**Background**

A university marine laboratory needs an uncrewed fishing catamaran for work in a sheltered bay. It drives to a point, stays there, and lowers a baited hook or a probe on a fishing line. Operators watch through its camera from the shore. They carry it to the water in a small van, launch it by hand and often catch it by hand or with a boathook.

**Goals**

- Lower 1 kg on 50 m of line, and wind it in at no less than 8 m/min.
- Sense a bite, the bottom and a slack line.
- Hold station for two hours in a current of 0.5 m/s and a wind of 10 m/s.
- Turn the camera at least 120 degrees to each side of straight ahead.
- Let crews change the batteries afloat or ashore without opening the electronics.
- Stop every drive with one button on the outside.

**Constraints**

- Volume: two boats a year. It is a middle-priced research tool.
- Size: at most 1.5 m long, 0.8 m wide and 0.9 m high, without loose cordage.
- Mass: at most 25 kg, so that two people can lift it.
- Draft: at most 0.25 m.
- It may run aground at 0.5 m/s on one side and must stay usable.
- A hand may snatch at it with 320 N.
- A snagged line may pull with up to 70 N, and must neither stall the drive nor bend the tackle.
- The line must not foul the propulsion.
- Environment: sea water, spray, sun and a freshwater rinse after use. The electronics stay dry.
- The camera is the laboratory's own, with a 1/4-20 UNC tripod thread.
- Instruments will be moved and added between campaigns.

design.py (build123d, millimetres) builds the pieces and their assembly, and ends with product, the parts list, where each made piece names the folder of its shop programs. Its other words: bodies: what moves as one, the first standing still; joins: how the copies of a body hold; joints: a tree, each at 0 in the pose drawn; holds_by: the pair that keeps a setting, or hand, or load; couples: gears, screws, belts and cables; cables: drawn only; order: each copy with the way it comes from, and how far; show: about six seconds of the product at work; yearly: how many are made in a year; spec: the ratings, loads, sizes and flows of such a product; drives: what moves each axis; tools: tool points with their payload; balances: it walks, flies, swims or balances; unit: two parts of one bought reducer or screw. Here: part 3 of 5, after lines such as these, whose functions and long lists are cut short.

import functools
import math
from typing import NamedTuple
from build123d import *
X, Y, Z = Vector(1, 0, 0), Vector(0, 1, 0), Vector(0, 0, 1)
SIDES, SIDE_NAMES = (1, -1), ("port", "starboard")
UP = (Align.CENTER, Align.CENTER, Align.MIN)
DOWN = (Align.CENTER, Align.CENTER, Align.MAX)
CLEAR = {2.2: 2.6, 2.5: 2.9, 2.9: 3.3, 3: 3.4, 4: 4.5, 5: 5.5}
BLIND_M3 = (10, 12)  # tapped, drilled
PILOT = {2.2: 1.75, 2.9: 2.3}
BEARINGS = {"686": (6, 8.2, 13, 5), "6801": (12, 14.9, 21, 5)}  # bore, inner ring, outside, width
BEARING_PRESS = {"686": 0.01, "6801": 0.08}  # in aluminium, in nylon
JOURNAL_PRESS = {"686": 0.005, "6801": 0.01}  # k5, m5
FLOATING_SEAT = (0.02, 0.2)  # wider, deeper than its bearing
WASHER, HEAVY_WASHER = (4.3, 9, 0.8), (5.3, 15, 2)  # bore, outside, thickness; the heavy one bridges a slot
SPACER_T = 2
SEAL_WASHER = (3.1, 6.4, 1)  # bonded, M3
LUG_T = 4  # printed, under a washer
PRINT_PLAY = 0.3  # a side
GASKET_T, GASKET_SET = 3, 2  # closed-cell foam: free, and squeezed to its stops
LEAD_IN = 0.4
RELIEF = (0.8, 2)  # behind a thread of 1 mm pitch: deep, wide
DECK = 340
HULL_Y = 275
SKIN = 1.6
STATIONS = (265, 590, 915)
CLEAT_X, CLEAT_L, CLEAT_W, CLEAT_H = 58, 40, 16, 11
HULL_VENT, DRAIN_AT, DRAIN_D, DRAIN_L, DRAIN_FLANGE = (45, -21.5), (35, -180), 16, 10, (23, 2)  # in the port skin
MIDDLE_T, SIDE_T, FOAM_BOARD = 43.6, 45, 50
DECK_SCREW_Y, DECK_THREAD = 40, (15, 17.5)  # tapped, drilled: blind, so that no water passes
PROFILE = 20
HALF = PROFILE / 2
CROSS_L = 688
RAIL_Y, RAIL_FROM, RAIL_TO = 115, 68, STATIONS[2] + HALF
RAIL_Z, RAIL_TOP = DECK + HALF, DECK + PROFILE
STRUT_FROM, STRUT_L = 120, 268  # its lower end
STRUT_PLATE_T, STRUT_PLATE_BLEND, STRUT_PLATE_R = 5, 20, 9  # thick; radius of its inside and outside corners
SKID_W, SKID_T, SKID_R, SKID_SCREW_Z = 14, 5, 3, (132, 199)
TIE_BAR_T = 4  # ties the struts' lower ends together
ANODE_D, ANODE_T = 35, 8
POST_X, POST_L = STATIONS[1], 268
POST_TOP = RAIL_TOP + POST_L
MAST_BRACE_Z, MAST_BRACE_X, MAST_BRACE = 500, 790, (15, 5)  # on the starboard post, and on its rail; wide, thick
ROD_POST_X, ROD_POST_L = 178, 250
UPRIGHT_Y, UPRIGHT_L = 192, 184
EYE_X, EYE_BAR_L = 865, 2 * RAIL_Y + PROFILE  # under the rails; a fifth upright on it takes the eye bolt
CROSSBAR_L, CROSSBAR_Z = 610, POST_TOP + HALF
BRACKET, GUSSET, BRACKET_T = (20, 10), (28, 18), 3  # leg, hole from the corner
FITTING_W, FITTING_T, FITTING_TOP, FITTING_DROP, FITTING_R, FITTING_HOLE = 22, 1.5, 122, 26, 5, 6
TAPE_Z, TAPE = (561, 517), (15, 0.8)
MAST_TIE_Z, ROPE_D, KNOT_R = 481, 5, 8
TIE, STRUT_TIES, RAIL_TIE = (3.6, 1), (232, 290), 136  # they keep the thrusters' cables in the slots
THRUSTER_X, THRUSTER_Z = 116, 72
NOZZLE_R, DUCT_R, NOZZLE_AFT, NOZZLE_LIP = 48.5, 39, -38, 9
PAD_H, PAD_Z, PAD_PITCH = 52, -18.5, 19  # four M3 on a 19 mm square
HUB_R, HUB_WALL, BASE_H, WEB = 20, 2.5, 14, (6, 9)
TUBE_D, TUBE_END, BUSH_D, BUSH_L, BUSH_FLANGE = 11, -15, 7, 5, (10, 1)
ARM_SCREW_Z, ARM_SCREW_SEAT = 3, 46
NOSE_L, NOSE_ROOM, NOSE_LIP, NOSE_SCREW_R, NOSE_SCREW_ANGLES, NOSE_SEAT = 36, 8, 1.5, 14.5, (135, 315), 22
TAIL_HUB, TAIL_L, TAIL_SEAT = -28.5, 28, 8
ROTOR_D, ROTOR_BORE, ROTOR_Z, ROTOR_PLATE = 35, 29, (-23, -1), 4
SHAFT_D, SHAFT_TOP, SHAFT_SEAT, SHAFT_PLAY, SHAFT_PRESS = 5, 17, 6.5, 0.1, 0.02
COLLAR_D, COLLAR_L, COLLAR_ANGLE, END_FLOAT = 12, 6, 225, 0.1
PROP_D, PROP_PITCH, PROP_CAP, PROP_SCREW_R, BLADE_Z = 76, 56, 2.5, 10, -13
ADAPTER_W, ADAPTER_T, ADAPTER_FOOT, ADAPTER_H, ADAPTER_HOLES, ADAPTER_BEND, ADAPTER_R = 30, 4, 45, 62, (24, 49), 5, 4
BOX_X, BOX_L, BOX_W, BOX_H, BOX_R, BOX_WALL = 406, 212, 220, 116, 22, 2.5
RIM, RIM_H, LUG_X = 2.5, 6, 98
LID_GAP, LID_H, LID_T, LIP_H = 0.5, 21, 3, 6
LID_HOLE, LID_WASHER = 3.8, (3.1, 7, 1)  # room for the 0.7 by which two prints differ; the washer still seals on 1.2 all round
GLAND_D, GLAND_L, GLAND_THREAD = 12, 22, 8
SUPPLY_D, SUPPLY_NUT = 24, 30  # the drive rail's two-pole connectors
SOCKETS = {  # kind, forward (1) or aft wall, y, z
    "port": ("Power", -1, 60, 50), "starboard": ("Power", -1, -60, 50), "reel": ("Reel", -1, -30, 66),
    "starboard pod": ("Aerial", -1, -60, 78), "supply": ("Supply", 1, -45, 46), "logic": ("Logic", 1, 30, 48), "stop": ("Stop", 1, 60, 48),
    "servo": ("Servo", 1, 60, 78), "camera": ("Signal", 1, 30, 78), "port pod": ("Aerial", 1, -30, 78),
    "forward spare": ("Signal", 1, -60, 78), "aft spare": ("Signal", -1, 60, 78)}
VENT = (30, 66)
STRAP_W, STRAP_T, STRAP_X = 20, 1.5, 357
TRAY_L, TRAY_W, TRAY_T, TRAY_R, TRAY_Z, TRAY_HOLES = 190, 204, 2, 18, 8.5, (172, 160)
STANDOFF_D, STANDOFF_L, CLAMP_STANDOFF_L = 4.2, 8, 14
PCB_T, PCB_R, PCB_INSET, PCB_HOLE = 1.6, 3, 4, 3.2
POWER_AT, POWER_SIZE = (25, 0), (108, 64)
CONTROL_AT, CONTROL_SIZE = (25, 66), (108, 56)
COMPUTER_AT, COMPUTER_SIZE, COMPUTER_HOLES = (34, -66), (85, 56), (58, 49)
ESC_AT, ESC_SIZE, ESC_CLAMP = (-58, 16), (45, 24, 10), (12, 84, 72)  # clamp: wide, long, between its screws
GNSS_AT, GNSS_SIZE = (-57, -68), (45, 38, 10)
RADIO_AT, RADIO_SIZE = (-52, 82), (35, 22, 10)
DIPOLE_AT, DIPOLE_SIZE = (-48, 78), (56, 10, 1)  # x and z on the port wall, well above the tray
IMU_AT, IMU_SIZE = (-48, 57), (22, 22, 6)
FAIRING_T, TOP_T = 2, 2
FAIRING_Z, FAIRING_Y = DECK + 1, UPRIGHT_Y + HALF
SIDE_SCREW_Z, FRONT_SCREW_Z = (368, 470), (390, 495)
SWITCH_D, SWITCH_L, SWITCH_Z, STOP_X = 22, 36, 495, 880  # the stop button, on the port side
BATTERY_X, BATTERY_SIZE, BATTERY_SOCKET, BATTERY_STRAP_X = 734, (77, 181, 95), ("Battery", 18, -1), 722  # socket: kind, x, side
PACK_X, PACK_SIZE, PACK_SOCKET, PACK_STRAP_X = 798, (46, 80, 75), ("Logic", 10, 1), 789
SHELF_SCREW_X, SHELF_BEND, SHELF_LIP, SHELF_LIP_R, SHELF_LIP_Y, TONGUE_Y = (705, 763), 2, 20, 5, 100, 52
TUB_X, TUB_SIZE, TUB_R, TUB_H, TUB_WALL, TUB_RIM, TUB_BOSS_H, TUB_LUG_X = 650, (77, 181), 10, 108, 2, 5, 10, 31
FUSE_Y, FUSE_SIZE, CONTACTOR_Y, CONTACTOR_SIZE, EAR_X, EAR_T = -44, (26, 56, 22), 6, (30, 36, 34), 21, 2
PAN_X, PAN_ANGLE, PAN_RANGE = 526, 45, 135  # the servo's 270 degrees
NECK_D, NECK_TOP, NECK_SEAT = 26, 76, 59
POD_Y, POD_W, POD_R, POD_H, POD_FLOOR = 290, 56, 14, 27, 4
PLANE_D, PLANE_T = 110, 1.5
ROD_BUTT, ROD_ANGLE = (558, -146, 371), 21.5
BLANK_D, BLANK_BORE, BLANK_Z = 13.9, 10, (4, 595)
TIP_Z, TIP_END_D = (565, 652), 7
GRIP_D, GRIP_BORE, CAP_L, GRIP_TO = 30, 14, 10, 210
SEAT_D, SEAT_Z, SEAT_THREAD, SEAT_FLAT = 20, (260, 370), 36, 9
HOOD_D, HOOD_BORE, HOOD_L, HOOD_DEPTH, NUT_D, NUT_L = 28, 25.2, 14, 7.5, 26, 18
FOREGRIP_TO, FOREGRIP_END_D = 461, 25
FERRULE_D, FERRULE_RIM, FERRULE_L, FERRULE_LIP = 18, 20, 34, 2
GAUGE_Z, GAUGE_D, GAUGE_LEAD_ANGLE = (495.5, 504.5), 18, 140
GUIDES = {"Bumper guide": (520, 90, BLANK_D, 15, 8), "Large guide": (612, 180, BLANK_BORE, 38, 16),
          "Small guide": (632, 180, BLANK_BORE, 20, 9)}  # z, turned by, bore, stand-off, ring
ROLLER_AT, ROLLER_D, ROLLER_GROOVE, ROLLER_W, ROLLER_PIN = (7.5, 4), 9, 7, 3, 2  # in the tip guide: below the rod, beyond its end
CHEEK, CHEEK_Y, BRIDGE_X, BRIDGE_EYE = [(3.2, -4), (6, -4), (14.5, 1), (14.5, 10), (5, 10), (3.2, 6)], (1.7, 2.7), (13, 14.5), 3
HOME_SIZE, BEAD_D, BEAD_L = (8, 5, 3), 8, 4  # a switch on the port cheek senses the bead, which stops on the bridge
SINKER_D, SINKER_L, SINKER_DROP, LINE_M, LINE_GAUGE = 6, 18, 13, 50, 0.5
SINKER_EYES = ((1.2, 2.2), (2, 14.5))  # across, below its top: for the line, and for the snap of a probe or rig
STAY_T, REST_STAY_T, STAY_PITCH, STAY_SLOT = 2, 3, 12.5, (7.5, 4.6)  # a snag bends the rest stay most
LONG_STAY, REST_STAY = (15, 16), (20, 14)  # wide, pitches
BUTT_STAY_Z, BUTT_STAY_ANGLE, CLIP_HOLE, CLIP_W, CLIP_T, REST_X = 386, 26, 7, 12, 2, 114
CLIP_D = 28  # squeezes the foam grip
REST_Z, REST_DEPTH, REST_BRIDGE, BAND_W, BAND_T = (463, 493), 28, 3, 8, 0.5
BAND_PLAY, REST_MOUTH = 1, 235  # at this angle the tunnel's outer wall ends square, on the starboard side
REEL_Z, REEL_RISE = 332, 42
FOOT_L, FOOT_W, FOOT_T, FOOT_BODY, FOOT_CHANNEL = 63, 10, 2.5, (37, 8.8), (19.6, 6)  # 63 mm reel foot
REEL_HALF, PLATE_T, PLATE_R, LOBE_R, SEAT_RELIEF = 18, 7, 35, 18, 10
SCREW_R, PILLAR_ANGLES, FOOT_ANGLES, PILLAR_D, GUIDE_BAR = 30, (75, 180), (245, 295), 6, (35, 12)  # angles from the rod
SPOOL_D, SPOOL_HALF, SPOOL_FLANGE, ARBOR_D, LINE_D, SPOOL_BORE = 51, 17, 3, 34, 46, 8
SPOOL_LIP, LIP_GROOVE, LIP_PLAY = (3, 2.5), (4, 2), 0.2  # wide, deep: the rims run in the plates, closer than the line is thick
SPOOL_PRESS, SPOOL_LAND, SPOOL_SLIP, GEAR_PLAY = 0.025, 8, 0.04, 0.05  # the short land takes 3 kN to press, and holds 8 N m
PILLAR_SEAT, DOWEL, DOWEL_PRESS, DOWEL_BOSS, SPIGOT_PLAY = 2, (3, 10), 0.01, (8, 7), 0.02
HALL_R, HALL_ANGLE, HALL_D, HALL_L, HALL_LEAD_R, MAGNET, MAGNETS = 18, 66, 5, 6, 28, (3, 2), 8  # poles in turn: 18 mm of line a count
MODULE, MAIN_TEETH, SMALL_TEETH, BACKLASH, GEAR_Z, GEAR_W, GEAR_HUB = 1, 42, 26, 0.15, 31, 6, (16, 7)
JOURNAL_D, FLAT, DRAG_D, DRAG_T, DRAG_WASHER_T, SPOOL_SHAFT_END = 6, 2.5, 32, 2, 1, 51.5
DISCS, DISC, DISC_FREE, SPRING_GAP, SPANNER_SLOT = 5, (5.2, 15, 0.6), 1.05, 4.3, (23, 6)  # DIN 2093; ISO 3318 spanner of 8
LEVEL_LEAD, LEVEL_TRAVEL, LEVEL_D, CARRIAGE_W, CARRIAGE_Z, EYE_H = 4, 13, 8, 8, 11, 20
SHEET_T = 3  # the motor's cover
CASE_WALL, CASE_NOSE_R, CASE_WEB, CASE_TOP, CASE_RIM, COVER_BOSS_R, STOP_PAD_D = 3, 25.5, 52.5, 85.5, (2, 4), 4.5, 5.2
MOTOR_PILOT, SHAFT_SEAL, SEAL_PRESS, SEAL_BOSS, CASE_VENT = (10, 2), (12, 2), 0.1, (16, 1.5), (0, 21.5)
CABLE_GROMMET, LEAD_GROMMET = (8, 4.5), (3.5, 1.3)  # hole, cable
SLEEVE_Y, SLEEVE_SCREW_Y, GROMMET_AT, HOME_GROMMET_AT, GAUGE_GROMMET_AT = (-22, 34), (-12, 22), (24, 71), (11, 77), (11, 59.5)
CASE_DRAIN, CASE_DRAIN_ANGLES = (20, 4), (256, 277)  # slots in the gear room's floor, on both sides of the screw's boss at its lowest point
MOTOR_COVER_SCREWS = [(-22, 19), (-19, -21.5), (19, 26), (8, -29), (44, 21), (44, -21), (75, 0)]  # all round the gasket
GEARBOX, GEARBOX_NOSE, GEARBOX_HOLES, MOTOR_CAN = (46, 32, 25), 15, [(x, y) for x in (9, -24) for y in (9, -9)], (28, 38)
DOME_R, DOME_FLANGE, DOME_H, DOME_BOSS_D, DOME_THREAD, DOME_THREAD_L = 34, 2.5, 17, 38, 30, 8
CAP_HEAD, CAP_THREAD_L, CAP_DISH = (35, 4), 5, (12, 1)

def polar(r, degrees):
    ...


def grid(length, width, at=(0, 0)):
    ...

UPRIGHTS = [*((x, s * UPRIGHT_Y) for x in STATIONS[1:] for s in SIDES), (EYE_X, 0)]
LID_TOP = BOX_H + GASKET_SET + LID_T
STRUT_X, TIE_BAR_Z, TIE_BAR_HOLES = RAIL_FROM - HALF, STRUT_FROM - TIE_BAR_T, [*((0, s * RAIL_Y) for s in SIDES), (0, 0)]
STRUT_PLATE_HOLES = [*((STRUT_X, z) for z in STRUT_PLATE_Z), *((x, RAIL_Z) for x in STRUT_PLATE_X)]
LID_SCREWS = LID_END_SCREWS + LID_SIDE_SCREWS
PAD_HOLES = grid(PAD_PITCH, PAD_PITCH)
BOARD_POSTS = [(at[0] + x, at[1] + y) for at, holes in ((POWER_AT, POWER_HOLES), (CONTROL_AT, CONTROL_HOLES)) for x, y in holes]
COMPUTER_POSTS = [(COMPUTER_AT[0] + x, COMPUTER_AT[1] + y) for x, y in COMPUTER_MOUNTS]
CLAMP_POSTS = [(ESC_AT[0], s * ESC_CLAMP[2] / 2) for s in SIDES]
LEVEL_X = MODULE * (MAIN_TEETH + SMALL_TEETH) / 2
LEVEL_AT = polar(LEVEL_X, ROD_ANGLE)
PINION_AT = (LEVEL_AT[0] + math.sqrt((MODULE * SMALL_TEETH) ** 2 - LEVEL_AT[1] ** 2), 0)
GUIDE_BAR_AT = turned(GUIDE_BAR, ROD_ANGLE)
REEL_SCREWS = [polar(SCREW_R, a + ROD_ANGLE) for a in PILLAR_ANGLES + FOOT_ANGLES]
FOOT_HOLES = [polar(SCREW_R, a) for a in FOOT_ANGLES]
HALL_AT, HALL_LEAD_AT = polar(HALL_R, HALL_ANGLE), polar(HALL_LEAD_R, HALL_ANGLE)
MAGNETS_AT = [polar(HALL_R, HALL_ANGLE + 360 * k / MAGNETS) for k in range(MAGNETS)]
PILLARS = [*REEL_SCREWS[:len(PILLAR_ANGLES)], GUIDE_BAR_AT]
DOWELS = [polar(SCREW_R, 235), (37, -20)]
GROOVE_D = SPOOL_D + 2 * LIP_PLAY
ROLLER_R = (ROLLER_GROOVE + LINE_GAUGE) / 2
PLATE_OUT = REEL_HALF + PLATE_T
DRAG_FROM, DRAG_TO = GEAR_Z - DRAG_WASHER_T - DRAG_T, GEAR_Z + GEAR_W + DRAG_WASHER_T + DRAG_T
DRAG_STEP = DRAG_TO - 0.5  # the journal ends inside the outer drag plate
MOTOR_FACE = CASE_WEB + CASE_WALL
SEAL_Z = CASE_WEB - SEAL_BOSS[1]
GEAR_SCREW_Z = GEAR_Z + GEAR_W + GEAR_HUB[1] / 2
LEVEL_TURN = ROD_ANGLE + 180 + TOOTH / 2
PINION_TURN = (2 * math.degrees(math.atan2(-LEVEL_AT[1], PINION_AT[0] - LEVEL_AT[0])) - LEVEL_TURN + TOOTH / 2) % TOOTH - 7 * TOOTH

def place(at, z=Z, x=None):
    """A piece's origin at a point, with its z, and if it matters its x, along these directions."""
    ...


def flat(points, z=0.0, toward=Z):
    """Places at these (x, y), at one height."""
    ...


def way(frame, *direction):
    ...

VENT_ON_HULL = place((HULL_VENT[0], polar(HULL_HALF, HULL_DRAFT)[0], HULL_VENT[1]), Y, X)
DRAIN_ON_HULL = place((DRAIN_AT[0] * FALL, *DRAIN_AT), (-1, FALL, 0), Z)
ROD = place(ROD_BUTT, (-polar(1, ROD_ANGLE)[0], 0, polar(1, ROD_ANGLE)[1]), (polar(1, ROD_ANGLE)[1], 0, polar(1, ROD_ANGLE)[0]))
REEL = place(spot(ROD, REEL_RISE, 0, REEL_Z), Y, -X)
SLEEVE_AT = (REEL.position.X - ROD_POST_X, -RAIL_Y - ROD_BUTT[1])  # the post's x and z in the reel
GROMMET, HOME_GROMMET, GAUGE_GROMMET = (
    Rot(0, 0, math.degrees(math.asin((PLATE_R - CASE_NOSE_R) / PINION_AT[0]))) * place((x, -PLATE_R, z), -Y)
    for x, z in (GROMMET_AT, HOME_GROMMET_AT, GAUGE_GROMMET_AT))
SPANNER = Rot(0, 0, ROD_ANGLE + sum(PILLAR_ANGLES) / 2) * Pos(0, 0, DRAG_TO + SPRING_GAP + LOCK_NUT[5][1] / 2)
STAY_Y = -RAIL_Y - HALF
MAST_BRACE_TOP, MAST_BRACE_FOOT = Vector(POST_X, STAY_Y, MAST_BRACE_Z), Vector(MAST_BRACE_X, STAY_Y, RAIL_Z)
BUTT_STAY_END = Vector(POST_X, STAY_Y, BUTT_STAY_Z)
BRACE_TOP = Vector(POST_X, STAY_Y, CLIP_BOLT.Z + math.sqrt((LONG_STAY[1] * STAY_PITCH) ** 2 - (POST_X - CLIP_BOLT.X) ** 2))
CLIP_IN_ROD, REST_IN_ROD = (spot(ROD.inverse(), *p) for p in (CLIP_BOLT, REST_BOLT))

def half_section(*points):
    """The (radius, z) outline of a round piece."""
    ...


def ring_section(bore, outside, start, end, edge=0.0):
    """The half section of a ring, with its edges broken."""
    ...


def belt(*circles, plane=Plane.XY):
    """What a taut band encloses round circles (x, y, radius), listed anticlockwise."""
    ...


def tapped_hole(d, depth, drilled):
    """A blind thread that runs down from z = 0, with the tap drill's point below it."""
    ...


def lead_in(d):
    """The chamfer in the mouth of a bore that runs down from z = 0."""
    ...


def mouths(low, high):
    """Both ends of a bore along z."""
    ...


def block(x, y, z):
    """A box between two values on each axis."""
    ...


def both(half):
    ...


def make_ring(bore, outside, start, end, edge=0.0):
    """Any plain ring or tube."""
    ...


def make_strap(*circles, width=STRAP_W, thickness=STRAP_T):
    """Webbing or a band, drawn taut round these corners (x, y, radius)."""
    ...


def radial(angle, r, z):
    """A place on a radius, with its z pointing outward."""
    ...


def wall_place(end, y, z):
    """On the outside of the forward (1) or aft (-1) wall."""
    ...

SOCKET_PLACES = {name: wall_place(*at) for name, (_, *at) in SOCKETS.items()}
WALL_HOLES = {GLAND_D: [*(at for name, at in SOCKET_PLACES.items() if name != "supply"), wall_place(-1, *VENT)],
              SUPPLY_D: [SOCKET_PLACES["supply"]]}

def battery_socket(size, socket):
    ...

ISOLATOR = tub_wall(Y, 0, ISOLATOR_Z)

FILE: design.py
def make_tip_guide():
    """A sleeve that ends at z = 0, two cheeks with the roller's pin, and a bridge through whose eye the line drops."""
    inner, outer = CHEEK_Y
    eye = ROLLER_AT[1] + (ROLLER_R - (sum(BRIDGE_X) / 2 - ROLLER_AT[0]) * polar(1, ROD_ANGLE)[1]) / polar(1, ROD_ANGLE)[0]
    with BuildPart() as guide:
        with BuildSketch(Plane.XZ):
            Polygon(*CHEEK, align=None)
        extrude(amount=outer, both=True)
        add(block((0, BRIDGE_X[0]), both(inner), both(ROLLER_D * 2)), mode=Mode.SUBTRACT)
        revolve(ring_section(TIP_END_D + 0.05, TIP_END_D + 2, -8, 0))
        with Locations(place((ROLLER_AT[0], 0, ROLLER_AT[1]), Y)):
            Cylinder(ROLLER_PIN / 2, 2 * outer)
        with Locations(place((BRIDGE_X[1], 0, eye), X)):
            Cylinder(BRIDGE_EYE / 2, 5, mode=Mode.SUBTRACT)
    return guide.part


def make_tip_roller():
    r, bore, half = ROLLER_D / 2, ROLLER_PIN / 2 + 0.03, ROLLER_W / 2
    side = [(bore, half), (r, half), (r, half - 0.3), (ROLLER_GROOVE / 2, LINE_GAUGE / 2)]
    with BuildPart() as roller:
        revolve(half_section(*side, *[(x, -z) for x, z in side[::-1]]))
    return roller.part


def make_butt_cap():
    with BuildPart() as cap:
        revolve(half_section((0, 0), (GRIP_D / 2 - 3, 0), (GRIP_D / 2, 3), (GRIP_D / 2, CAP_L), (GRIP_BORE / 2, CAP_L),
                             (GRIP_BORE / 2, BLANK_Z[0]), (0, BLANK_Z[0])))
        with Locations((0, 0, CAP_L)):
            add(lead_in(GRIP_BORE), mode=Mode.SUBTRACT)
    return cap.part


def make_rear_grip():
    return make_ring(GRIP_BORE, GRIP_D, CAP_L, GRIP_TO)


def make_seat_tube():
    return make_ring(GRIP_BORE, SEAT_D, GRIP_TO, SEAT_Z[0])


def make_foregrip():
    start = SEAT_Z[1]
    with BuildPart() as grip:
        revolve(half_section((GRIP_BORE / 2, start), (GRIP_D / 2 - 1.5, start), (GRIP_D / 2, start + 4), (GRIP_D / 2, start + 50),
                             (FOREGRIP_END_D / 2, FOREGRIP_TO - 4), (FOREGRIP_END_D / 2 - 2, FOREGRIP_TO), (GRIP_BORE / 2, FOREGRIP_TO)))
    return grip.part


def make_reel_seat():
    """M20 x 1 for the lock nut, and a flat for the reel's foot."""
    (start, end), r, (deep, wide) = SEAT_Z, SEAT_D / 2, RELIEF
    relief = start + SEAT_THREAD
    with BuildPart() as seat:
        revolve(half_section((GRIP_BORE / 2, start), (r - deep, start), (r, start + deep), (r, relief), (r - deep, relief),
                             (r - deep, relief + wide), (r, relief + wide),
                             (r, end - LEAD_IN), (r - LEAD_IN, end), (GRIP_BORE / 2, end)))
        add(block((SEAT_FLAT, SEAT_D), both(SEAT_D), SEAT_Z), mode=Mode.SUBTRACT)
    return seat.part


def make_hood():
    """Takes a tongue of the foot, which ends on z = 0."""
    back, bore = HOOD_L - HOOD_DEPTH, SEAT_D / 2 + 0.05
    with BuildPart() as hood:
        revolve(half_section((bore, 0), (HOOD_BORE / 2, 0), (HOOD_BORE / 2, -HOOD_DEPTH), (HOOD_D / 2, -HOOD_DEPTH),
                             (HOOD_D / 2, back - 2), (HOOD_D / 2 - 2, back), (bore, back)))
        with Locations(place((0, 0, -HOOD_DEPTH), -Z)):
            add(lead_in(HOOD_BORE), mode=Mode.SUBTRACT)
    return hood.part


def make_lock_nut():
    with BuildPart() as nut:
        revolve(ring_section(SEAT_D, NUT_D, 0, NUT_L, 0.8))
    return nut.part


def make_ferrule():
    r, rim = FERRULE_D / 2, FERRULE_RIM / 2
    with BuildPart() as ferrule:
        revolve(half_section((GRIP_BORE / 2, 0), (rim, 0), (rim, FERRULE_LIP), (r, FERRULE_LIP), (r, FERRULE_L - FERRULE_LIP),
                             (rim, FERRULE_L - FERRULE_LIP),
                             (rim, FERRULE_L), (GRIP_BORE / 2, FERRULE_L)))
    return ferrule.part


def make_strain_gauge():
    """Two foil gauges above the blank and two below, potted under a sleeve."""
    return make_ring(BLANK_D + 0.05, GAUGE_D, *GAUGE_Z, LEAD_IN)


def make_sinker():
    """Hangs from z = 0 by the line. The load that draws the line off the spool is snapped to its lower eye."""
    r = SINKER_D / 2
    with BuildPart() as sinker:
        revolve(half_section((0, 0), (r - 1.5, 0), (r - 1, -0.5), (r - 1, -4), (r, -9), (r, 2 - SINKER_L), (r - 2, -SINKER_L),
                             (0, -SINKER_L)))
        for d, below in SINKER_EYES:
            with Locations(place((0, 0, -below), X)):
                Cylinder(d / 2, 2 * SINKER_D, mode=Mode.SUBTRACT)
    return sinker.part


def make_stay(width, pitches, thickness=STAY_T):
    """Perforated strip along x from its first hole."""
    length = pitches * STAY_PITCH
    with BuildPart() as stay:
        with BuildSketch():
            with Locations((length / 2, 0)):
                RectangleRounded(length + 14, width, 5)
                with GridLocations(STAY_PITCH, 0, pitches + 1, 1):
                    SlotOverall(*STAY_SLOT, mode=Mode.SUBTRACT)
        extrude(amount=thickness)
    return stay.part


def make_long_stay():
    return make_stay(*LONG_STAY)


def make_rest_stay():
    return make_stay(*REST_STAY, REST_STAY_T)


def make_rod_band(spare=0.0):
    return make_strap((0, 0, FERRULE_D / 2), (-REST_BRIDGE, 0, FERRULE_D / 2), width=BAND_W + spare, thickness=BAND_T + spare)


def make_rod_rest():
    """A saddle under the ferrule, with a tunnel for the band that holds the rod down."""
    face = REST_IN_ROD.Y - REST_STAY_T
    with BuildPart() as rest:
        add(block((-REST_DEPTH, -5), (-FERRULE_RIM / 2, face), (REST_Z[0] + 0.3, REST_Z[1] - 0.3)))
        fillet(rest.edges().filter_by(Axis.Y), 2)
        Cylinder(FERRULE_D / 2, REST_Z[1], align=UP, mode=Mode.SUBTRACT)
        with Locations((0, 0, sum(REST_Z) / 2)):
            add(make_rod_band(spare=BAND_PLAY), mode=Mode.SUBTRACT)
        with Locations(Pos(-REST_BRIDGE, 0, sum(REST_Z) / 2) * Rot(0, 0, REST_MOUTH)):
            add(block((FERRULE_D / 2 + BAND_T, FERRULE_D), (0, FERRULE_D / 2), both((BAND_W + BAND_PLAY) / 2)), mode=Mode.SUBTRACT)
        with Locations(place((REST_IN_ROD.X, face, REST_IN_ROD.Z), Y)):
            Cylinder(2.5, 9, align=DOWN, mode=Mode.SUBTRACT)
    return rest.part


def make_butt_clip():
    """A rubber-lined P-clip round the rear grip."""
    r = GRIP_D / 2
    with BuildPart() as clip:
        revolve(ring_section(CLIP_D, GRIP_D + 2 * CLIP_T, *both(CLIP_W / 2)))
        add(block((0, CLIP_IN_ROD.X + 6), (r, r + CLIP_T), both(CLIP_W / 2)))
        with Locations(place((CLIP_IN_ROD.X, r, 0), Y)):
            Hole(CLEAR[4] / 2)
    return clip.part


# ---------------------------------------------------------------- reel

def reel_seat_size(floating):
    """Across and deep. The drive plate locates both shafts; the side plate's bearings are free to slide."""
    _, _, outside, width = BEARINGS["686"]
    return (outside + FLOATING_SEAT[0], width + FLOATING_SEAT[1]) if floating else (outside - BEARING_PRESS["686"], width)


def make_reel_plate(outline, floating, through, *holes):
    """The spool lies below z = 0, with its rim in a groove; the pillars' seats line the plates up. through: bearing seats open behind."""
    seat, width = reel_seat_size(floating)
    with BuildPart() as plate:
        extrude(outline, PLATE_T)
        revolve(ring_section(GROOVE_D - 2 * LIP_GROOVE[0], GROOVE_D, 0, LIP_GROOVE[1]), mode=Mode.SUBTRACT)
        with Locations(*PILLARS):
            Cylinder((PILLAR_D + SPIGOT_PLAY) / 2, PILLAR_SEAT, align=UP, mode=Mode.SUBTRACT)
        for at in ((0, 0), LEVEL_AT):
            with Locations(at):
                Cylinder(seat / 2, width, align=UP, mode=Mode.SUBTRACT)
                Cylinder(SEAT_RELIEF / 2, PLATE_T if at in through else width + 0.5, align=UP, mode=Mode.SUBTRACT)
            with Locations(place((*at, 0), -Z)):
                add(lead_in(seat), mode=Mode.SUBTRACT)
        for d, places in ((CLEAR[3], [*REEL_SCREWS, GUIDE_BAR_AT]), *holes):
            with Locations(*places):
                Hole(d / 2)
    return plate.part


def make_drive_plate():
    return make_reel_plate(belt((0, 0, PLATE_R), (*PINION_AT, LOBE_R), (*LEVEL_AT, LOBE_R)), False, [(0, 0), LEVEL_AT], (HALL_D, [HALL_AT]),
                           (DOWEL[0] - DOWEL_PRESS, DOWELS))


def make_side_plate():
    with BuildPart() as plate:
        add(mirror(make_reel_plate(belt((0, 0, PLATE_R), (*LEVEL_AT, LOBE_R)), True, [(0, 0)]), Plane.XY, mode=Mode.PRIVATE))
    return plate.part


def make_reel_foot():
    """x along the rod, z up from the seat's flat."""
    length, high = FOOT_BODY
    with BuildPart() as foot:
        with BuildSketch() as plan:
            Rectangle(length, 2 * REEL_HALF)
            RectangleRounded(FOOT_L, FOOT_W, 2)
            fillet([v for v in plan.vertices() if abs(abs(v.X) - length / 2) + abs(abs(v.Y) - FOOT_W / 2) < 1e-6], 4.2)
        extrude(amount=FOOT_T)
        Box(length, 2 * REEL_HALF, high, align=UP)
        add(block(both(FOOT_CHANNEL[0] / 2), both(REEL_HALF), (FOOT_CHANNEL[1], high)), mode=Mode.SUBTRACT)
        with Locations(*[place((x, s * REEL_HALF, y + REEL_RISE - SEAT_FLAT), Y * s) for x, y in FOOT_HOLES for s in SIDES]):
            add(tapped_hole(3, *BLIND_M3), mode=Mode.SUBTRACT)
    return foot.part


def make_pillar():
    with BuildPart() as pillar:
        revolve(ring_section(0, PILLAR_D, *both(REEL_HALF + PILLAR_SEAT), 0.3))
        with Locations(*[place((0, 0, s * (REEL_HALF + PILLAR_SEAT)), Z * s) for s in SIDES]):
            add(tapped_hole(3, *BLIND_M3), mode=Mode.SUBTRACT)
    return pillar.part


def make_spool():
    wide, proud = SPOOL_LIP
    with BuildPart() as spool:
        revolve(ring_section(SPOOL_BORE, SPOOL_D - wide, *both(SPOOL_HALF), LEAD_IN))
        revolve(ring_section(SPOOL_D - 2 * wide, SPOOL_D, *both(SPOOL_HALF + proud), LEAD_IN))
        revolve(ring_section(ARBOR_D, 2 * SPOOL_D, *both(SPOOL_HALF - SPOOL_FLANGE)), mode=Mode.SUBTRACT)
        with Locations(*[(*at, SPOOL_HALF) for at in MAGNETS_AT]):
            Cylinder((MAGNET[0] + 0.05) / 2, MAGNET[1], align=DOWN, mode=Mode.SUBTRACT)
    return spool.part


def make_spool_shaft():
    """Slides into the spool, and is pressed home on its last land by a sleeve on the shoulder.
    Two flats drive the drag plates; the disc springs and their nut sit on the M5 end."""
    r, land, body = (JOURNAL_D + JOURNAL_PRESS["686"]) / 2, (SPOOL_BORE + SPOOL_PRESS) / 2, (SPOOL_BORE - SPOOL_SLIP) / 2
    end, step = -REEL_HALF - BEARINGS["686"][3], DRAG_STEP
    with BuildPart() as shaft:
        revolve(half_section((0, end), (r - LEAD_IN, end), (r, end + LEAD_IN), (r, -REEL_HALF), (body - 0.3, -REEL_HALF),
                             (body, 1 - REEL_HALF), (body, REEL_HALF - SPOOL_LAND), (land, REEL_HALF - SPOOL_LAND), (land, REEL_HALF),
                             (r, REEL_HALF), (r, step), (2.5, step), (2.5, SPOOL_SHAFT_END - 0.6), (1.9, SPOOL_SHAFT_END),
                             (0, SPOOL_SHAFT_END)))
        with PolarLocations(0, 2):
            add(block((FLAT, JOURNAL_D), both(JOURNAL_D), (DRAG_FROM - 1, step)), mode=Mode.SUBTRACT)
    return shaft.part


def make_disc_spring():
    """About its middle, at its free height: it stands a tenth into what it presses on each side."""
    (bore, outside, thick), half = DISC, DISC_FREE / 2
    with BuildPart() as disc:
        revolve(half_section((outside / 2, -half), (outside / 2, thick - half), (bore / 2, half), (bore / 2, half - thick)))
    return disc.part


def make_drag_spacer():
    return make_ring(JOURNAL_D + 0.1, BEARINGS["686"][1], REEL_HALF + BEARINGS["686"][3], DRAG_FROM)


def make_drag_plate():
    with BuildPart() as plate:
        with BuildSketch() as hole:
            Circle(JOURNAL_D / 2 + 0.1)
            Rectangle(2 * (FLAT + 0.1), DRAG_D, mode=Mode.INTERSECT)
        with BuildSketch():
            Circle(DRAG_D / 2)
        extrude(amount=DRAG_T)
        extrude(hole.sketch, DRAG_T, mode=Mode.SUBTRACT)
    return plate.part


def gear_outline(teeth):
    """20 degree involute teeth; the first points along x."""
    pitch = MODULE * teeth / 2
    base, root, tip = polar(pitch, 20)[0], pitch - 1.25 * MODULE, pitch + MODULE
    involute = lambda r: math.degrees(math.sqrt(max(r / base, 1) ** 2 - 1) - math.acos(min(base / r, 1)))
    half = lambda r: math.degrees((math.pi * MODULE / 2 - BACKLASH) / (2 * pitch)) + involute(pitch) - involute(r)
    flank = [root + (tip - root) * k / 4 for k in range(5)]
    with BuildSketch() as outline:
        with BuildLine():
            for middle in (360 * k / teeth for k in range(teeth)):
                Spline(*[polar(r, middle - half(r)) for r in flank])
                CenterArc((0, 0), tip, middle - half(tip), 2 * half(tip))
                Spline(*[polar(r, middle + half(r)) for r in flank[::-1]])
                CenterArc((0, 0), root, middle + half(root), 360 / teeth - 2 * half(root))
        make_face()
    return outline.sketch


def make_main_gear():
    """Runs free on the shaft, between the drag washers."""
    with BuildPart() as gear:
        extrude(gear_outline(MAIN_TEETH), GEAR_W)
        Hole((JOURNAL_D + GEAR_PLAY) / 2)
        with Locations(*mouths(0, GEAR_W)):
            add(lead_in(JOURNAL_D), mode=Mode.SUBTRACT)
    return gear.part


def make_small_gear():
    hub, high = GEAR_HUB
    with BuildPart() as gear:
        extrude(gear_outline(SMALL_TEETH), GEAR_W)
        revolve(half_section((0, GEAR_W), (hub / 2, GEAR_W), (hub / 2, GEAR_W + high - LEAD_IN), (hub / 2 - LEAD_IN, GEAR_W + high),
                             (0, GEAR_W + high)))
        Hole(JOURNAL_D / 2)
        with Locations(*mouths(0, GEAR_W + high)):
            add(lead_in(JOURNAL_D), mode=Mode.SUBTRACT)
        with Locations(radial(0, 0, GEAR_W + high / 2)):
            Cylinder(1.5, hub / 2, align=UP, mode=Mode.SUBTRACT)
    return gear.part


def make_flatted_shaft(start, end, flat_from, flat_to):
    with BuildPart() as shaft:
        revolve(ring_section(0, JOURNAL_D, start, end, LEAD_IN))
        add(block((FLAT, JOURNAL_D), both(JOURNAL_D), (flat_from, flat_to)), mode=Mode.SUBTRACT)
    return shaft.part


def make_level_screw():
    """Its crossed grooves turn the carriage back at each end."""
    # The grooves and their pawl are left out
    end = GEAR_Z + GEAR_W + GEAR_HUB[1]
    with BuildPart() as screw:
        add(make_flatted_shaft(-REEL_HALF - BEARINGS["686"][3], end, GEAR_Z + GEAR_W, end))
        Cylinder(LEVEL_D / 2, 2 * REEL_HALF)
    return screw.part


def make_carriage():
    """About the level-wind screw, with x along the rod; it slides on a pillar, and its eye lays the line."""
    bar = (GUIDE_BAR[0] - LEVEL_X, GUIDE_BAR[1])
    with BuildPart() as carriage:
        extrude(belt((0, 0, 6.5), (*bar, 5)), CARRIAGE_W / 2, both=True)
        with Locations(place((bar[0], EYE_H, 0), X)):
            Torus(2.6, 0.9)
        Hole(LEVEL_D / 2 + 0.05)
        with Locations(bar):
            Hole(PILLAR_D / 2 + 0.1)
    return carriage.part


def make_gearmotor():
    """Its face is z = 0 and its output the z axis; the motor points along -x."""
    length, width, high = GEARBOX
    with BuildPart() as motor:
        with BuildSketch():
            with Locations((GEARBOX_NOSE - length / 2, 0)):
                RectangleRounded(length, width, 3)
        extrude(amount=high)
        with Locations(place((GEARBOX_NOSE - length, 0, MOTOR_CAN[0] / 2 + 0.5), -X)):
            Cylinder(MOTOR_CAN[0] / 2, MOTOR_CAN[1], align=UP)
        Cylinder(MOTOR_PILOT[0] / 2, MOTOR_PILOT[1], align=DOWN)
        Cylinder(JOURNAL_D / 2 + 0.05, 2 * 8.2, mode=Mode.SUBTRACT)
        with Locations(*GEARBOX_HOLES):
            Cylinder(1.5, 7, align=UP, mode=Mode.SUBTRACT)
    return motor.part


def make_shaft_seal():
    """Its lip is drawn as moulded, smaller than the shaft."""
    r, wide, lip = SHAFT_SEAL[0] / 2, SHAFT_SEAL[1], JOURNAL_D / 2 - 0.15
    with BuildPart() as seal:
        revolve(half_section((lip, 0.3), (lip + 0.7, 0), (lip + 1.3, wide - 0.8), (r - 1, wide - 0.8), (r - 1, 0), (r, 0), (r, wide),
                             (lip + 0.8, wide)))
    return seal.part


def case_outline(z, grow=0.0):
    return belt((0, 0, PLATE_R + grow), (*PINION_AT, CASE_NOSE_R + grow), (*LEVEL_AT, LOBE_R + grow), plane=Plane.XY.offset(z))


def motor_room(z):
    with BuildSketch(Plane.XY.offset(z)) as room:
        add(belt((0, 0, PLATE_R - CASE_WALL), (*PINION_AT, CASE_NOSE_R - CASE_WALL)))
        with Locations(*MOTOR_COVER_SCREWS):
            Circle(COVER_BOSS_R, mode=Mode.SUBTRACT)
        offset(amount=-1)
        offset(amount=1)
    return room.sketch


def spanner_way(grow=0.0):
    return block((0, 2 * PLATE_R), *(both(size / 2 + grow) for size in SPANNER_SLOT))


def make_drive_case():
    """Gears below its web, the motor in a sealed room above it, and a sleeve round the rod post.
    Two dowels and the motor's pilot set the pinion's centre."""
    (x, z), (rim, rim_h) = SLEEVE_AT, CASE_RIM
    with BuildPart() as case:
        extrude(case_outline(PLATE_OUT), CASE_TOP - PLATE_OUT)
        extrude(case_outline(CASE_TOP - rim_h, rim), rim_h)
        add(block((x - HALF - 2 * PRINT_PLAY - CASE_WALL, x + HALF + LUG_T), SLEEVE_Y, (z - HALF - CASE_WALL, z + HALF + CASE_WALL)))
        add(block((x - HALF - 2 * PRINT_PLAY, x + HALF), both(2 * PLATE_R), (z - HALF - PRINT_PLAY, z + HALF + PRINT_PLAY)),
            mode=Mode.SUBTRACT)
        extrude(belt((0, 0, PLATE_R - CASE_WALL), (*PINION_AT, LOBE_R - 2), (*LEVEL_AT, LOBE_R - 2.5), plane=Plane.XY.offset(PLATE_OUT)),
                CASE_WEB - PLATE_OUT, mode=Mode.SUBTRACT)
        extrude(motor_room(MOTOR_FACE), CASE_TOP - MOTOR_FACE, mode=Mode.SUBTRACT)
        with Locations(*[(*at, PLATE_OUT) for at in REEL_SCREWS]):
            Cylinder(3.7, CASE_WEB - PLATE_OUT, align=UP)
        with Locations(*[(*at, MOTOR_FACE) for at in REEL_SCREWS]):
            Hole(CLEAR[3] / 2)
            Cylinder(SEAL_WASHER[1] / 2 + PRINT_PLAY, CASE_TOP, align=UP, mode=Mode.SUBTRACT)
        with Locations(*[(*at, PLATE_OUT) for at in DOWELS]):
            Cylinder(DOWEL_BOSS[0] / 2, DOWEL_BOSS[1], align=UP)
            Cylinder((DOWEL[0] + SPIGOT_PLAY) / 2, DOWEL_BOSS[1], align=UP, mode=Mode.SUBTRACT)
        with Locations((*PINION_AT, SEAL_Z)):
            Cylinder(SEAL_BOSS[0] / 2, SEAL_BOSS[1], align=UP)
            Cylinder((SHAFT_SEAL[0] - SEAL_PRESS) / 2, SHAFT_SEAL[1], align=UP, mode=Mode.SUBTRACT)
            Cylinder(MOTOR_PILOT[0] / 2 + SPIGOT_PLAY, MOTOR_FACE - SEAL_Z, align=UP, mode=Mode.SUBTRACT)
            add(lead_in(SHAFT_SEAL[0]).rotate(Axis.X, 180), mode=Mode.SUBTRACT)
        with Locations((*PINION_AT, CASE_WEB)):
            with Locations(*GEARBOX_HOLES):
                Cylinder(CLEAR[3] / 2, CASE_WALL, align=UP, mode=Mode.SUBTRACT)
        with Locations((*HALL_LEAD_AT, CASE_WEB)):
            Cylinder(LEAD_GROMMET[0] / 2, CASE_WALL, align=UP, mode=Mode.SUBTRACT)
        # The cover lands on these pads when its gasket is squeezed.
        with Locations(*[(*at, CASE_TOP) for at in MOTOR_COVER_SCREWS]):
            Cylinder(STOP_PAD_D / 2, GASKET_SET, align=UP)
            Cylinder(CLEAR[2.9] / 2, GASKET_SET, align=UP, mode=Mode.SUBTRACT)
            Cylinder(PILOT[2.9] / 2, 10, align=DOWN, mode=Mode.SUBTRACT)
        with Locations(*[place((x + HALF, y, z), X) for y in SLEEVE_SCREW_Y]):
            Cylinder(CLEAR[4] / 2, LUG_T, align=UP, mode=Mode.SUBTRACT)
        # From above, a spanner holds the drag's nut while the spool is turned to set it.
        with Locations(SPANNER):
            add(spanner_way(), mode=Mode.SUBTRACT)
        # The gear room drains at its lowest point.
        for angle in CASE_DRAIN_ANGLES:
            with BuildSketch(Plane(radial(angle, PLATE_R, (PLATE_OUT + CASE_WEB) / 2))):
                SlotOverall(*CASE_DRAIN)
            extrude(amount=CASE_WALL + 1, both=True, mode=Mode.SUBTRACT)
        # Lets a key reach the pinion's screw.
        with Locations(Pos(*PINION_AT) * radial(PINION_TURN, 0, GEAR_SCREW_Z)):
            Cylinder(2.25, PLATE_R, align=UP, mode=Mode.SUBTRACT)
        for at, (hole, _) in ((GROMMET, CABLE_GROMMET), (HOME_GROMMET, LEAD_GROMMET), (GAUGE_GROMMET, LEAD_GROMMET)):
            with Locations(at):
                Cylinder(hole / 2, 4 * CASE_WALL, mode=Mode.SUBTRACT)
    return case.part


def make_slot_plug():
    """Bends to the case's wall, and snaps in behind it."""
    inner, outer = 2 * (PLATE_R - CASE_WALL), 2 * PLATE_R
    with BuildPart() as plug:
        for bore, outside, grow in ((inner - 2, inner, 0.6), (inner, outer, 0), (outer, outer + 2.4, 1.5)):
            add(make_ring(bore, outside, *both(SPANNER_SLOT[1])) & spanner_way(grow))
    return plug.part


def make_motor_cover(thickness=SHEET_T, hole=CLEAR[2.9]):
    with BuildPart() as cover:
        extrude(case_outline(0, CASE_RIM[0]), thickness)
        with Locations(*MOTOR_COVER_SCREWS):
            Hole(hole / 2)
        with Locations(CASE_VENT):
            Hole(GLAND_D / 2 + PRINT_PLAY)
    return cover.part


def make_motor_gasket():
    with BuildPart() as gasket:
        add(make_motor_cover(GASKET_T, STOP_PAD_D))
        extrude(motor_room(0), GASKET_T, mode=Mode.SUBTRACT)
    return gasket.part


def make_grommet(hole, cable):
    """Its head stands on z = 0, and its bore grips the cable."""
    r, bore, barb = hole / 2, cable / 2, -CASE_WALL - 1.2
    with BuildPart() as grommet:
        revolve(half_section((bore, barb), (r, barb), (r + 0.6, -CASE_WALL), (r, -CASE_WALL), (r, 0), (1.4 * r, 0), (r, r), (bore, r)))
    return grommet.part


def make_reel_cover():
    """Stands on z = 0; M30 x 1 takes the cap."""
    boss, thread, run_out = DOME_BOSS_D / 2, DOME_THREAD / 2, DOME_H - DOME_THREAD_L
    with BuildPart() as cover:
        revolve(half_section((24, 0), (DOME_R, 0), (DOME_R, DOME_FLANGE - 0.5), (DOME_R - 0.5, DOME_FLANGE), (SCREW_R - 3.5, DOME_FLANGE),
                             (boss, 8), (boss, DOME_H - 1), (boss - 1, DOME_H),
                             (thread, DOME_H), (thread, run_out), (thread + 1, run_out - 1), (thread + 1, run_out - 3)))
        with Locations(*[(x, -y) for x, y in REEL_SCREWS]):
            Hole(CLEAR[3] / 2)
    return cover.part


def make_cover_cap():
    """Comes off for oiling the bearing."""
    r, high, thread, (deep, wide) = CAP_HEAD[0] / 2, CAP_HEAD[1], DOME_THREAD / 2, RELIEF
    end = -wide - CAP_THREAD_L
    with BuildPart() as cap:
        revolve(half_section((0, end), (thread - deep, end), (thread, end + deep), (thread, -wide), (thread - deep, -wide),
                             (thread - deep, 0), (r, 0), (r, high - 1.5), (r - 1.5, high), (0, high)))
        with Locations((0, 0, high)):
            Cylinder(CAP_DISH[0] / 2, CAP_DISH[1], align=DOWN, mode=Mode.SUBTRACT)
    return cap.part


# ---------------------------------------------------------------- where the copies stand

HULLS = [Pos(0, s * HULL_Y, DECK) for s in SIDES]
THRUSTERS = [place((THRUSTER_X, s * RAIL_Y, THRUSTER_Z), X, Z) for s in SIDES]
TIE_BAR = Pos(STRUT_X, 0, TIE_BAR_Z)
# A screw passes through one member into the core of the next: at each strut, and under the eye's upright.
BUTT_JOINTS = [*(place((RAIL_FROM - PROFILE, s * RAIL_Y, RAIL_Z), -X) for s in SIDES), place((EYE_X, 0, DECK - PROFILE), -Z)]
# Another passes through cross member and rail into the core of each post.
POST_FEET = [place((POST_X, s * RAIL_Y, DECK - PROFILE), -Z) for s in SIDES]
COLLAR = Pos(0, 0, WEB[1] + BUSH_FLANGE[1] + END_FLOAT) * Rot(0, 0, COLLAR_ANGLE)
BOX = Pos(BOX_X, 0, RAIL_TOP)
TRAY = BOX * Pos(0, 0, TRAY_Z)
SHELF_TOP = RAIL_TOP + TRAY_T
TUB = Pos(TUB_X, 0, RAIL_TOP)
HOOD_FACE = TUB_H + GASKET_SET

PAN = Pos(PAN_X, 0, CROSSBAR_Z + HALF)
CAMERA = PAN * Pos(0, 0, NECK_TOP) * Rot(0, 0, PAN_ANGLE)
PODS = [Pos(POST_X, s * POD_Y, CROSSBAR_Z) * Rot(0, 0, 90 - 90 * s) for s in SIDES]
POD_TOP = POD_H / 2 + PLANE_T
FAIRING_TOP = DECK + UPRIGHT_L
MAIN_SWITCH_AT, STOP_BUTTON_AT = TUB * ISOLATOR, place((STOP_X, FAIRING_Y + FAIRING_T, SWITCH_Z), Y, Z)
BATTERY_PLUG = Pos(BATTERY_X, 0, SHELF_TOP) * battery_socket(BATTERY_SIZE, BATTERY_SOCKET)
PACK_PLUG = Pos(PACK_X, 0, SHELF_TOP) * battery_socket(PACK_SIZE, PACK_SOCKET)
KINDS = {kind: [BOX * SOCKET_PLACES[name] for name, (its, *_) in SOCKETS.items() if its == kind] for kind, *_ in SOCKETS.values()}
KNOT = place((840, -11, 556), (-15, -5, 4))
GUIDE_PLACES = {name: ROD * Pos(0, 0, z) * Rot(0, 0, angle) for name, (z, angle, *_) in GUIDES.items()}
TIP = ROD * Pos(0, 0, TIP_Z[1]) * Rot(0, 0, 180)
ROLLER = TIP * place((ROLLER_AT[0], 0, ROLLER_AT[1]), Y)
HOME_SWITCH = TIP * place((BRIDGE_X[1] - HOME_SIZE[1] / 2, -CHEEK_Y[1], 5.5), -Y, Z)
LINE_OFF = ROLLER.position - X * ROLLER_R
CARRIAGE = REEL * Pos(*LEVEL_AT, CARRIAGE_Z) * Rot(0, 0, ROD_ANGLE)
COVER_FACE = CASE_TOP + GASKET_SET
LEVEL, PINION = REEL * Pos(*LEVEL_AT) * Rot(0, 0, LEVEL_TURN), REEL * Pos(*PINION_AT) * Rot(0, 0, PINION_TURN)

MEMBERS = {
    "Cross member": [place((x, -CROSS_L / 2, DECK - HALF), Y, Z) for x in STATIONS],
    "Rail": [place((RAIL_FROM, s * RAIL_Y, RAIL_Z), X, Z) for s in SIDES],
    "Strut": [Pos(STRUT_X, s * RAIL_Y, STRUT_FROM) for s in SIDES],
    "Eye bar": [place((EYE_X, -EYE_BAR_L / 2, DECK - HALF), Y, Z)],
    "Post": [Pos(POST_X, s * RAIL_Y, RAIL_TOP) for s in SIDES],
    "Rod post": [Pos(ROD_POST_X, -RAIL_Y, RAIL_TOP)],
    "Upright": [Pos(x, y, DECK) for x, y in UPRIGHTS],
    "Crossbar": [place((POST_X, -CROSSBAR_L / 2, CROSSBAR_Z), Y, Z)],
    "Camera arm": [place((POST_X - HALF, 0, CROSSBAR_Z), -X, Z)]}
MEMBER_WAY = {f"{name}-{n}": way(at, 0, 0, 1) for name, places in MEMBERS.items() for n, at in enumerate(places, 1)}
BY_SIDE = list(enumerate(SIDES, 1))
SEAM_STRIPS = ("Stern strip", "Keel strip", "Forefoot strip", "Stem strip")


class Corner(NamedTuple):
    """A bracket. It is screwed to its carrier on the bench, and to the other member once both stand."""
    at: tuple
    carrier: str
    carrier_face: Vector
    other: str
    other_face: Vector
    size: tuple = BRACKET


class Fixing(NamedTuple):
    """An M4 screw that draws something of this thickness onto a member, by a nut in its slot."""
    member: str
    at: tuple
    face: Vector
    holds: str
    thickness: float = BRACKET_T
    washer: bool = False

    @property
    def head(self):
        return place(Vector(self.at) + self.face * (self.thickness + self.washer * WASHER[2]), self.face)


CORNERS = [
    *(Corner((x, s * (RAIL_Y + HALF), DECK), f"Rail-{n}", Y * s, f"Cross member-{k}", Z) for k, x in enumerate(STATIONS, 1)
      for n, s in BY_SIDE),
    *(Corner((x, s * (UPRIGHT_Y - HALF), DECK), f"Upright-{2 * k + n}", Y * -s, f"Cross member-{k + 2}", Z)
      for k, x in enumerate(STATIONS[1:]) for n, s in BY_SIDE),
    *(Corner((EYE_X - HALF, s * RAIL_Y, DECK), "Eye bar-1", -X, f"Rail-{n}", -Z) for n, s in BY_SIDE),
    *(Corner((POST_X, s * (RAIL_Y - HALF), POST_TOP), f"Post-{n}", Y * -s, "Crossbar-1", -Z) for n, s in BY_SIDE),
    *(Corner((POST_X - HALF, s * HALF, CROSSBAR_Z), "Camera arm-1", Y * s, "Crossbar-1", -X) for s in SIDES),
    Corner((ROD_POST_X - HALF, -RAIL_Y, RAIL_TOP), "Rod post-1", -X, "Rail-2", Z)]
GUSSETS = [
    *(Corner((RAIL_FROM, s * RAIL_Y, RAIL_TOP), f"Strut-{n}", X, f"Rail-{n}", Z, GUSSET) for n, s in BY_SIDE),
    *(Corner((POST_X - HALF, s * RAIL_Y, RAIL_TOP), f"Post-{n}", -X, f"Rail-{n}", Z, GUSSET) for n, s in BY_SIDE)]
FIXINGS = [
    *(Fixing(c.carrier, Vector(c.at) + c.other_face * c.size[1], c.carrier_face, f"brackets of {c.carrier}") for c in CORNERS + GUSSETS),
    *(Fixing(c.other, Vector(c.at) + c.carrier_face * c.size[1], c.other_face, max(c.carrier, c.other, key=list(MEMBER_WAY).index))
      for c in CORNERS + GUSSETS),
    *(Fixing(f"Strut-{n}", (RAIL_FROM, s * RAIL_Y, THRUSTER_Z + PAD_H + z), X, "thrusters", ADAPTER_T, True) for n, s in BY_SIDE
      for z in ADAPTER_HOLES),
    *(Fixing(f"Strut-{n}", (STRUT_X, s * (RAIL_Y + HALF), z), Y * s, "skids", SKID_T) for n, s in BY_SIDE for z in SKID_SCREW_Z),
    *(Fixing(copy, at, -Y, "mast brace", MAST_BRACE[1]) for copy, at in (("Post-2", MAST_BRACE_TOP), ("Rail-2", MAST_BRACE_FOOT))),
    *(Fixing(f"Rail-{n}", (BOX_X + x, s * RAIL_Y, RAIL_TOP), Z, "box", LUG_T, True) for n, s in BY_SIDE for x in both(LUG_X)),
    *(Fixing(f"Upright-{2 * k + n}", (x, s * FAIRING_Y, z), Y * s, "fairing", FAIRING_T, True) for k, x in enumerate(STATIONS[1:])
      for n, s in BY_SIDE for z in SIDE_SCREW_Z),
    *(Fixing(f"Upright-{2 + n}", (RAIL_TO, s * UPRIGHT_Y, z), X, "fairing", FAIRING_T, True) for n, s in BY_SIDE for z in FRONT_SCREW_Z),
    *(Fixing("Rod post-1", (ROD_POST_X - HALF, -RAIL_Y, REEL.position.Z + y), -X, "reel", LUG_T, True) for y in SLEEVE_SCREW_Y),
    Fixing("Post-2", BRACE_TOP, -Y, "brace", SPACER_T + STAY_T, True),
    *(Fixing(f"Rail-{n}", (TUB_X + x, s * RAIL_Y, RAIL_TOP), Z, "switch box", LUG_T, True) for n, s in BY_SIDE for x in both(TUB_LUG_X)),
    *(Fixing(f"Rail-{n}", (x, s * RAIL_Y, RAIL_TOP), Z, "shelf", TRAY_T, True) for n, s in BY_SIDE for x in SHELF_SCREW_X),
    Fixing("Post-2", BUTT_STAY_END, -Y, "stays", STAY_T, True), Fixing("Rail-2", (REST_X, STAY_Y, RAIL_Z), -Y, "stays", REST_STAY_T),
    *(Fixing(f"Strut-{n}" if x == STRUT_X else f"Rail-{n}", (x, s * RAIL_Y + HALF, z), Y, f"strut plate {n}", STRUT_PLATE_T)
      for n, s in BY_SIDE for x, z in STRUT_PLATE_HOLES)]
# Each screw fills its nut, and ends about 1 mm short of the slot's floor.
FIXED_BY = {"Frame washer": [f for f in FIXINGS if f.washer], "Frame screw": [f for f in FIXINGS if f.thickness <= BRACKET_T],
            "Long frame screw": [f for f in FIXINGS if f.thickness > BRACKET_T]}


def each(frames, *places):
    return [frame * at for frame in frames for at in places]


AT = {
    **MEMBERS,
    "Left skin": HULLS, "Right skin": HULLS,
    "Middle slab": each(HULLS, place((0, MIDDLE_T / 2, 0), -Y, X)),
    "Side slab": each(HULLS, place((0, MIDDLE_T / 2 + SIDE_T, 0), -Y, X), place((0, -MIDDLE_T / 2, 0), -Y, X)),
    "Hard point": each(HULLS, *(Pos(x, 0, 0) for x in STATIONS)),
    "Cleat": each(HULLS, Pos(CLEAT_X, 0, 0)),
    **dict.fromkeys(SEAM_STRIPS, HULLS), "Deck strip": each(HULLS, *(Pos(x, 0, 0) for x in STATIONS[:2])),
    "Hull vent": each(HULLS, VENT_ON_HULL), "Hull vent nut": each(HULLS, VENT_ON_HULL * place((0, 0, -SKIN), -Z, X)),
    "Drain bush": each(HULLS, DRAIN_ON_HULL), "Drain bung": each(HULLS, DRAIN_ON_HULL * Pos(0, 0, DRAIN_FLANGE[1])),
    "Deck fitting": [place((x, s * (CROSS_L / 2 + SPACER_T), DECK), Z, Y * s) for s in SIDES for x in STATIONS],
    "Deck screw": each(HULLS, *flat([(x, s * DECK_SCREW_Y) for x in STATIONS for s in SIDES], FITTING_T)),
    "Spacer washer": [*(place((x, s * CROSS_L / 2, DECK - HALF), Y * s) for s in SIDES for x in STATIONS), place(BRACE_TOP, -Y)],
    "Fitting screw": [place((x, s * (CROSS_L / 2 + SPACER_T + FITTING_T), DECK - HALF), Y * s) for s in SIDES for x in STATIONS],
    "Strut washer": BUTT_JOINTS + POST_FEET, "Strut screw": each(BUTT_JOINTS, Pos(0, 0, HEAVY_WASHER[2])),
    "Post screw": each(POST_FEET, Pos(0, 0, HEAVY_WASHER[2])), "Mast brace": [place(MAST_BRACE_TOP, -Y, MAST_BRACE_FOOT - MAST_BRACE_TOP)],
    "Strut plate": [place((0, s * RAIL_Y + HALF + STRUT_PLATE_T, 0), -Y, X) for s in SIDES],
    "Skid": [place((0, s * (RAIL_Y + HALF + SKID_T / 2) + SKID_T / 2, 0), -Y, X) for s in SIDES],
    "Tie bar": [TIE_BAR], "Tie bar screw": each([TIE_BAR], *flat(TIE_BAR_HOLES[:2], 0, -Z)),
    "Anode": each([TIE_BAR], *flat(TIE_BAR_HOLES[2:], 0, -Z)), "Anode screw": each([TIE_BAR], *flat(TIE_BAR_HOLES[2:], TIE_BAR_T)),
    "Anode nut": each([TIE_BAR], *flat(TIE_BAR_HOLES[2:], -ANODE_T, -Z)),
    "Corner bracket": [place(c.at, c.other_face, c.carrier_face) for c in CORNERS],
    "Gusset": [place(c.at, c.other_face, c.carrier_face) for c in GUSSETS],
    "Slot nut": [place(f.at, f.face, MEMBER_WAY[f.member]) for f in FIXINGS],
    "Frame washer": [f.head * Pos(0, 0, -WASHER[2]) for f in FIXED_BY["Frame washer"]],
    **{name: [f.head for f in FIXED_BY[name]] for name in ("Frame screw", "Long frame screw")},
    "Cable tie": [Pos(STRUT_X, s * RAIL_Y, STRUT_TIES[0]) for s in SIDES],
    "Plate tie": [at for s in SIDES for at in (Pos(STRUT_X, s * RAIL_Y, STRUT_TIES[1]), place((RAIL_TIE, s * RAIL_Y, RAIL_Z), -X, Z))],
    "Cable tape": [Pos(POST_X, s * RAIL_Y, z) for s, z in zip(SIDES, TAPE_Z)], "Mast tie": [Pos(POST_X, RAIL_Y, MAST_TIE_Z)],

    **dict.fromkeys(("Nozzle", "Stator base", "Nose cone", "Tail cone", "Stator", "Rotor", "Propeller shaft"), THRUSTERS),
    "Left propeller": THRUSTERS[:1], "Right propeller": THRUSTERS[1:],
    "Adapter": [Pos(RAIL_FROM, s * RAIL_Y, THRUSTER_Z + PAD_H) for s in SIDES],
    "Bush": each(THRUSTERS, Pos(0, 0, WEB[1]), place((0, 0, TUBE_END), -Z)),
    "Collar": each(THRUSTERS, COLLAR),
    "Collar screw": each(THRUSTERS, COLLAR * radial(0, (SHAFT_D - SHAFT_PLAY) / 2 + 4, COLLAR_L / 2)),
    "Propeller screw": each(THRUSTERS, *flat([(x, 0) for x in both(PROP_SCREW_R)], ROTOR_Z[0] - PROP_CAP, -Z)),
    "Arm screw": each(THRUSTERS, *(radial(a, ARM_SCREW_SEAT, ARM_SCREW_Z) for a in range(0, 360, 90))),
    "Cone screw": each(THRUSTERS, *flat([polar(NOSE_SCREW_R, a) for a in NOSE_SCREW_ANGLES], NOSE_SEAT),
                       place((0, 0, NOZZLE_AFT - TAIL_SEAT), -Z)),
    "Pad insert": each(THRUSTERS, *(place((PAD_H, y, PAD_Z + z), X) for y, z in PAD_HOLES)),
    "Pad screw": each(THRUSTERS, *(place((PAD_H + ADAPTER_T, y, PAD_Z + z), X) for y, z in PAD_HOLES)),

    "Box": [BOX], "Lid": [BOX * Pos(0, 0, LID_TOP)], "Lid gasket": [BOX * Pos(0, 0, LID_TOP - LID_T - GASKET_T)],
    "Lid insert": each([BOX], *flat(LID_SCREWS, LID_TOP - LID_T)), "Lid washer": each([BOX], *flat(LID_SCREWS, LID_TOP)),
    "Lid screw": each([BOX], *flat(LID_SCREWS, LID_TOP + LID_WASHER[2])),
    **{f"{kind} {half}": places for kind, places in KINDS.items() for half in ("socket", "plug")}, "Vent": [BOX * wall_place(-1, *VENT)],
    # Of the signal sockets, the first is the camera's and the others are spare
    "Signal plug": KINDS["Signal"][:1], "Socket cap": KINDS["Signal"][1:],
    **{name: each(each([BOX], *WALL_HOLES[d]), place((0, 0, -BOX_WALL), -Z, X))
       for name, d in (("Gland nut", GLAND_D), ("Supply nut", SUPPLY_D))},
    "Radio aerial": [BOX * place((DIPOLE_AT[0], BOX_W / 2 - BOX_WALL, DIPOLE_AT[1]), -Y, Z)],
    "Tray": [TRAY],
    "Tray insert": each([TRAY], *flat(grid(*TRAY_HOLES))), "Tray screw": each([TRAY], *flat(grid(*TRAY_HOLES), TRAY_T)),
    "Board standoff": each([TRAY], *flat(BOARD_POSTS)), "Computer standoff": each([TRAY], *flat(COMPUTER_POSTS)),
    "Clamp standoff": each([TRAY], *flat(CLAMP_POSTS)),
    "Board screw": each([TRAY], *flat(BOARD_POSTS, STANDOFF_L + PCB_T), *flat(CLAMP_POSTS, CLAMP_STANDOFF_L + TRAY_T)),
    "Computer screw": each([TRAY], *flat(COMPUTER_POSTS, STANDOFF_L + PCB_T)),
    "Power board": [TRAY * Pos(*POWER_AT, STANDOFF_L)], "Control board": [TRAY * Pos(*CONTROL_AT, STANDOFF_L)],
    "Computer": [TRAY * Pos(*COMPUTER_AT, STANDOFF_L)],
    "Speed controller": [TRAY * Pos(ESC_AT[0], s * ESC_AT[1], TRAY_T) for s in SIDES],
    "Controller clamp": [TRAY * Pos(ESC_AT[0], 0, CLAMP_STANDOFF_L)], "Clamp pad": [TRAY * Pos(ESC_AT[0], 0, CLAMP_STANDOFF_L - GASKET_T)],
    "Satellite receiver": [TRAY * Pos(*GNSS_AT, TRAY_T)], "Radio receiver": [TRAY * Pos(*RADIO_AT, TRAY_T)],
    "Inertial unit": [TRAY * Pos(*IMU_AT, TRAY_T)],
    "Long strap": [BOX * place((0, 0, 0), -Y, X)], "Cross strap": [place((STRAP_X, 0, 0), X, Y)],

    "Battery shelf": [Pos(0, 0, RAIL_TOP)], "Drive battery": [Pos(BATTERY_X, 0, SHELF_TOP)], "Logic battery": [Pos(PACK_X, 0, SHELF_TOP)],
    "Battery plug": [BATTERY_PLUG], "Pack plug": [PACK_PLUG],
    "Battery strap": [place((BATTERY_STRAP_X, 0, 0), X, Y)], "Pack strap": [place((PACK_STRAP_X, 0, 0), X, Y)],
    "Switch box": [TUB], "Switch hood": [TUB * Pos(0, 0, HOOD_FACE)], "Hood gasket": [TUB * Pos(0, 0, HOOD_FACE - GASKET_T)],
    "Main fuse": [TUB * Pos(0, FUSE_Y, TUB_BOSS_H)], "Contactor": [TUB * Pos(0, CONTACTOR_Y, TUB_BOSS_H)],
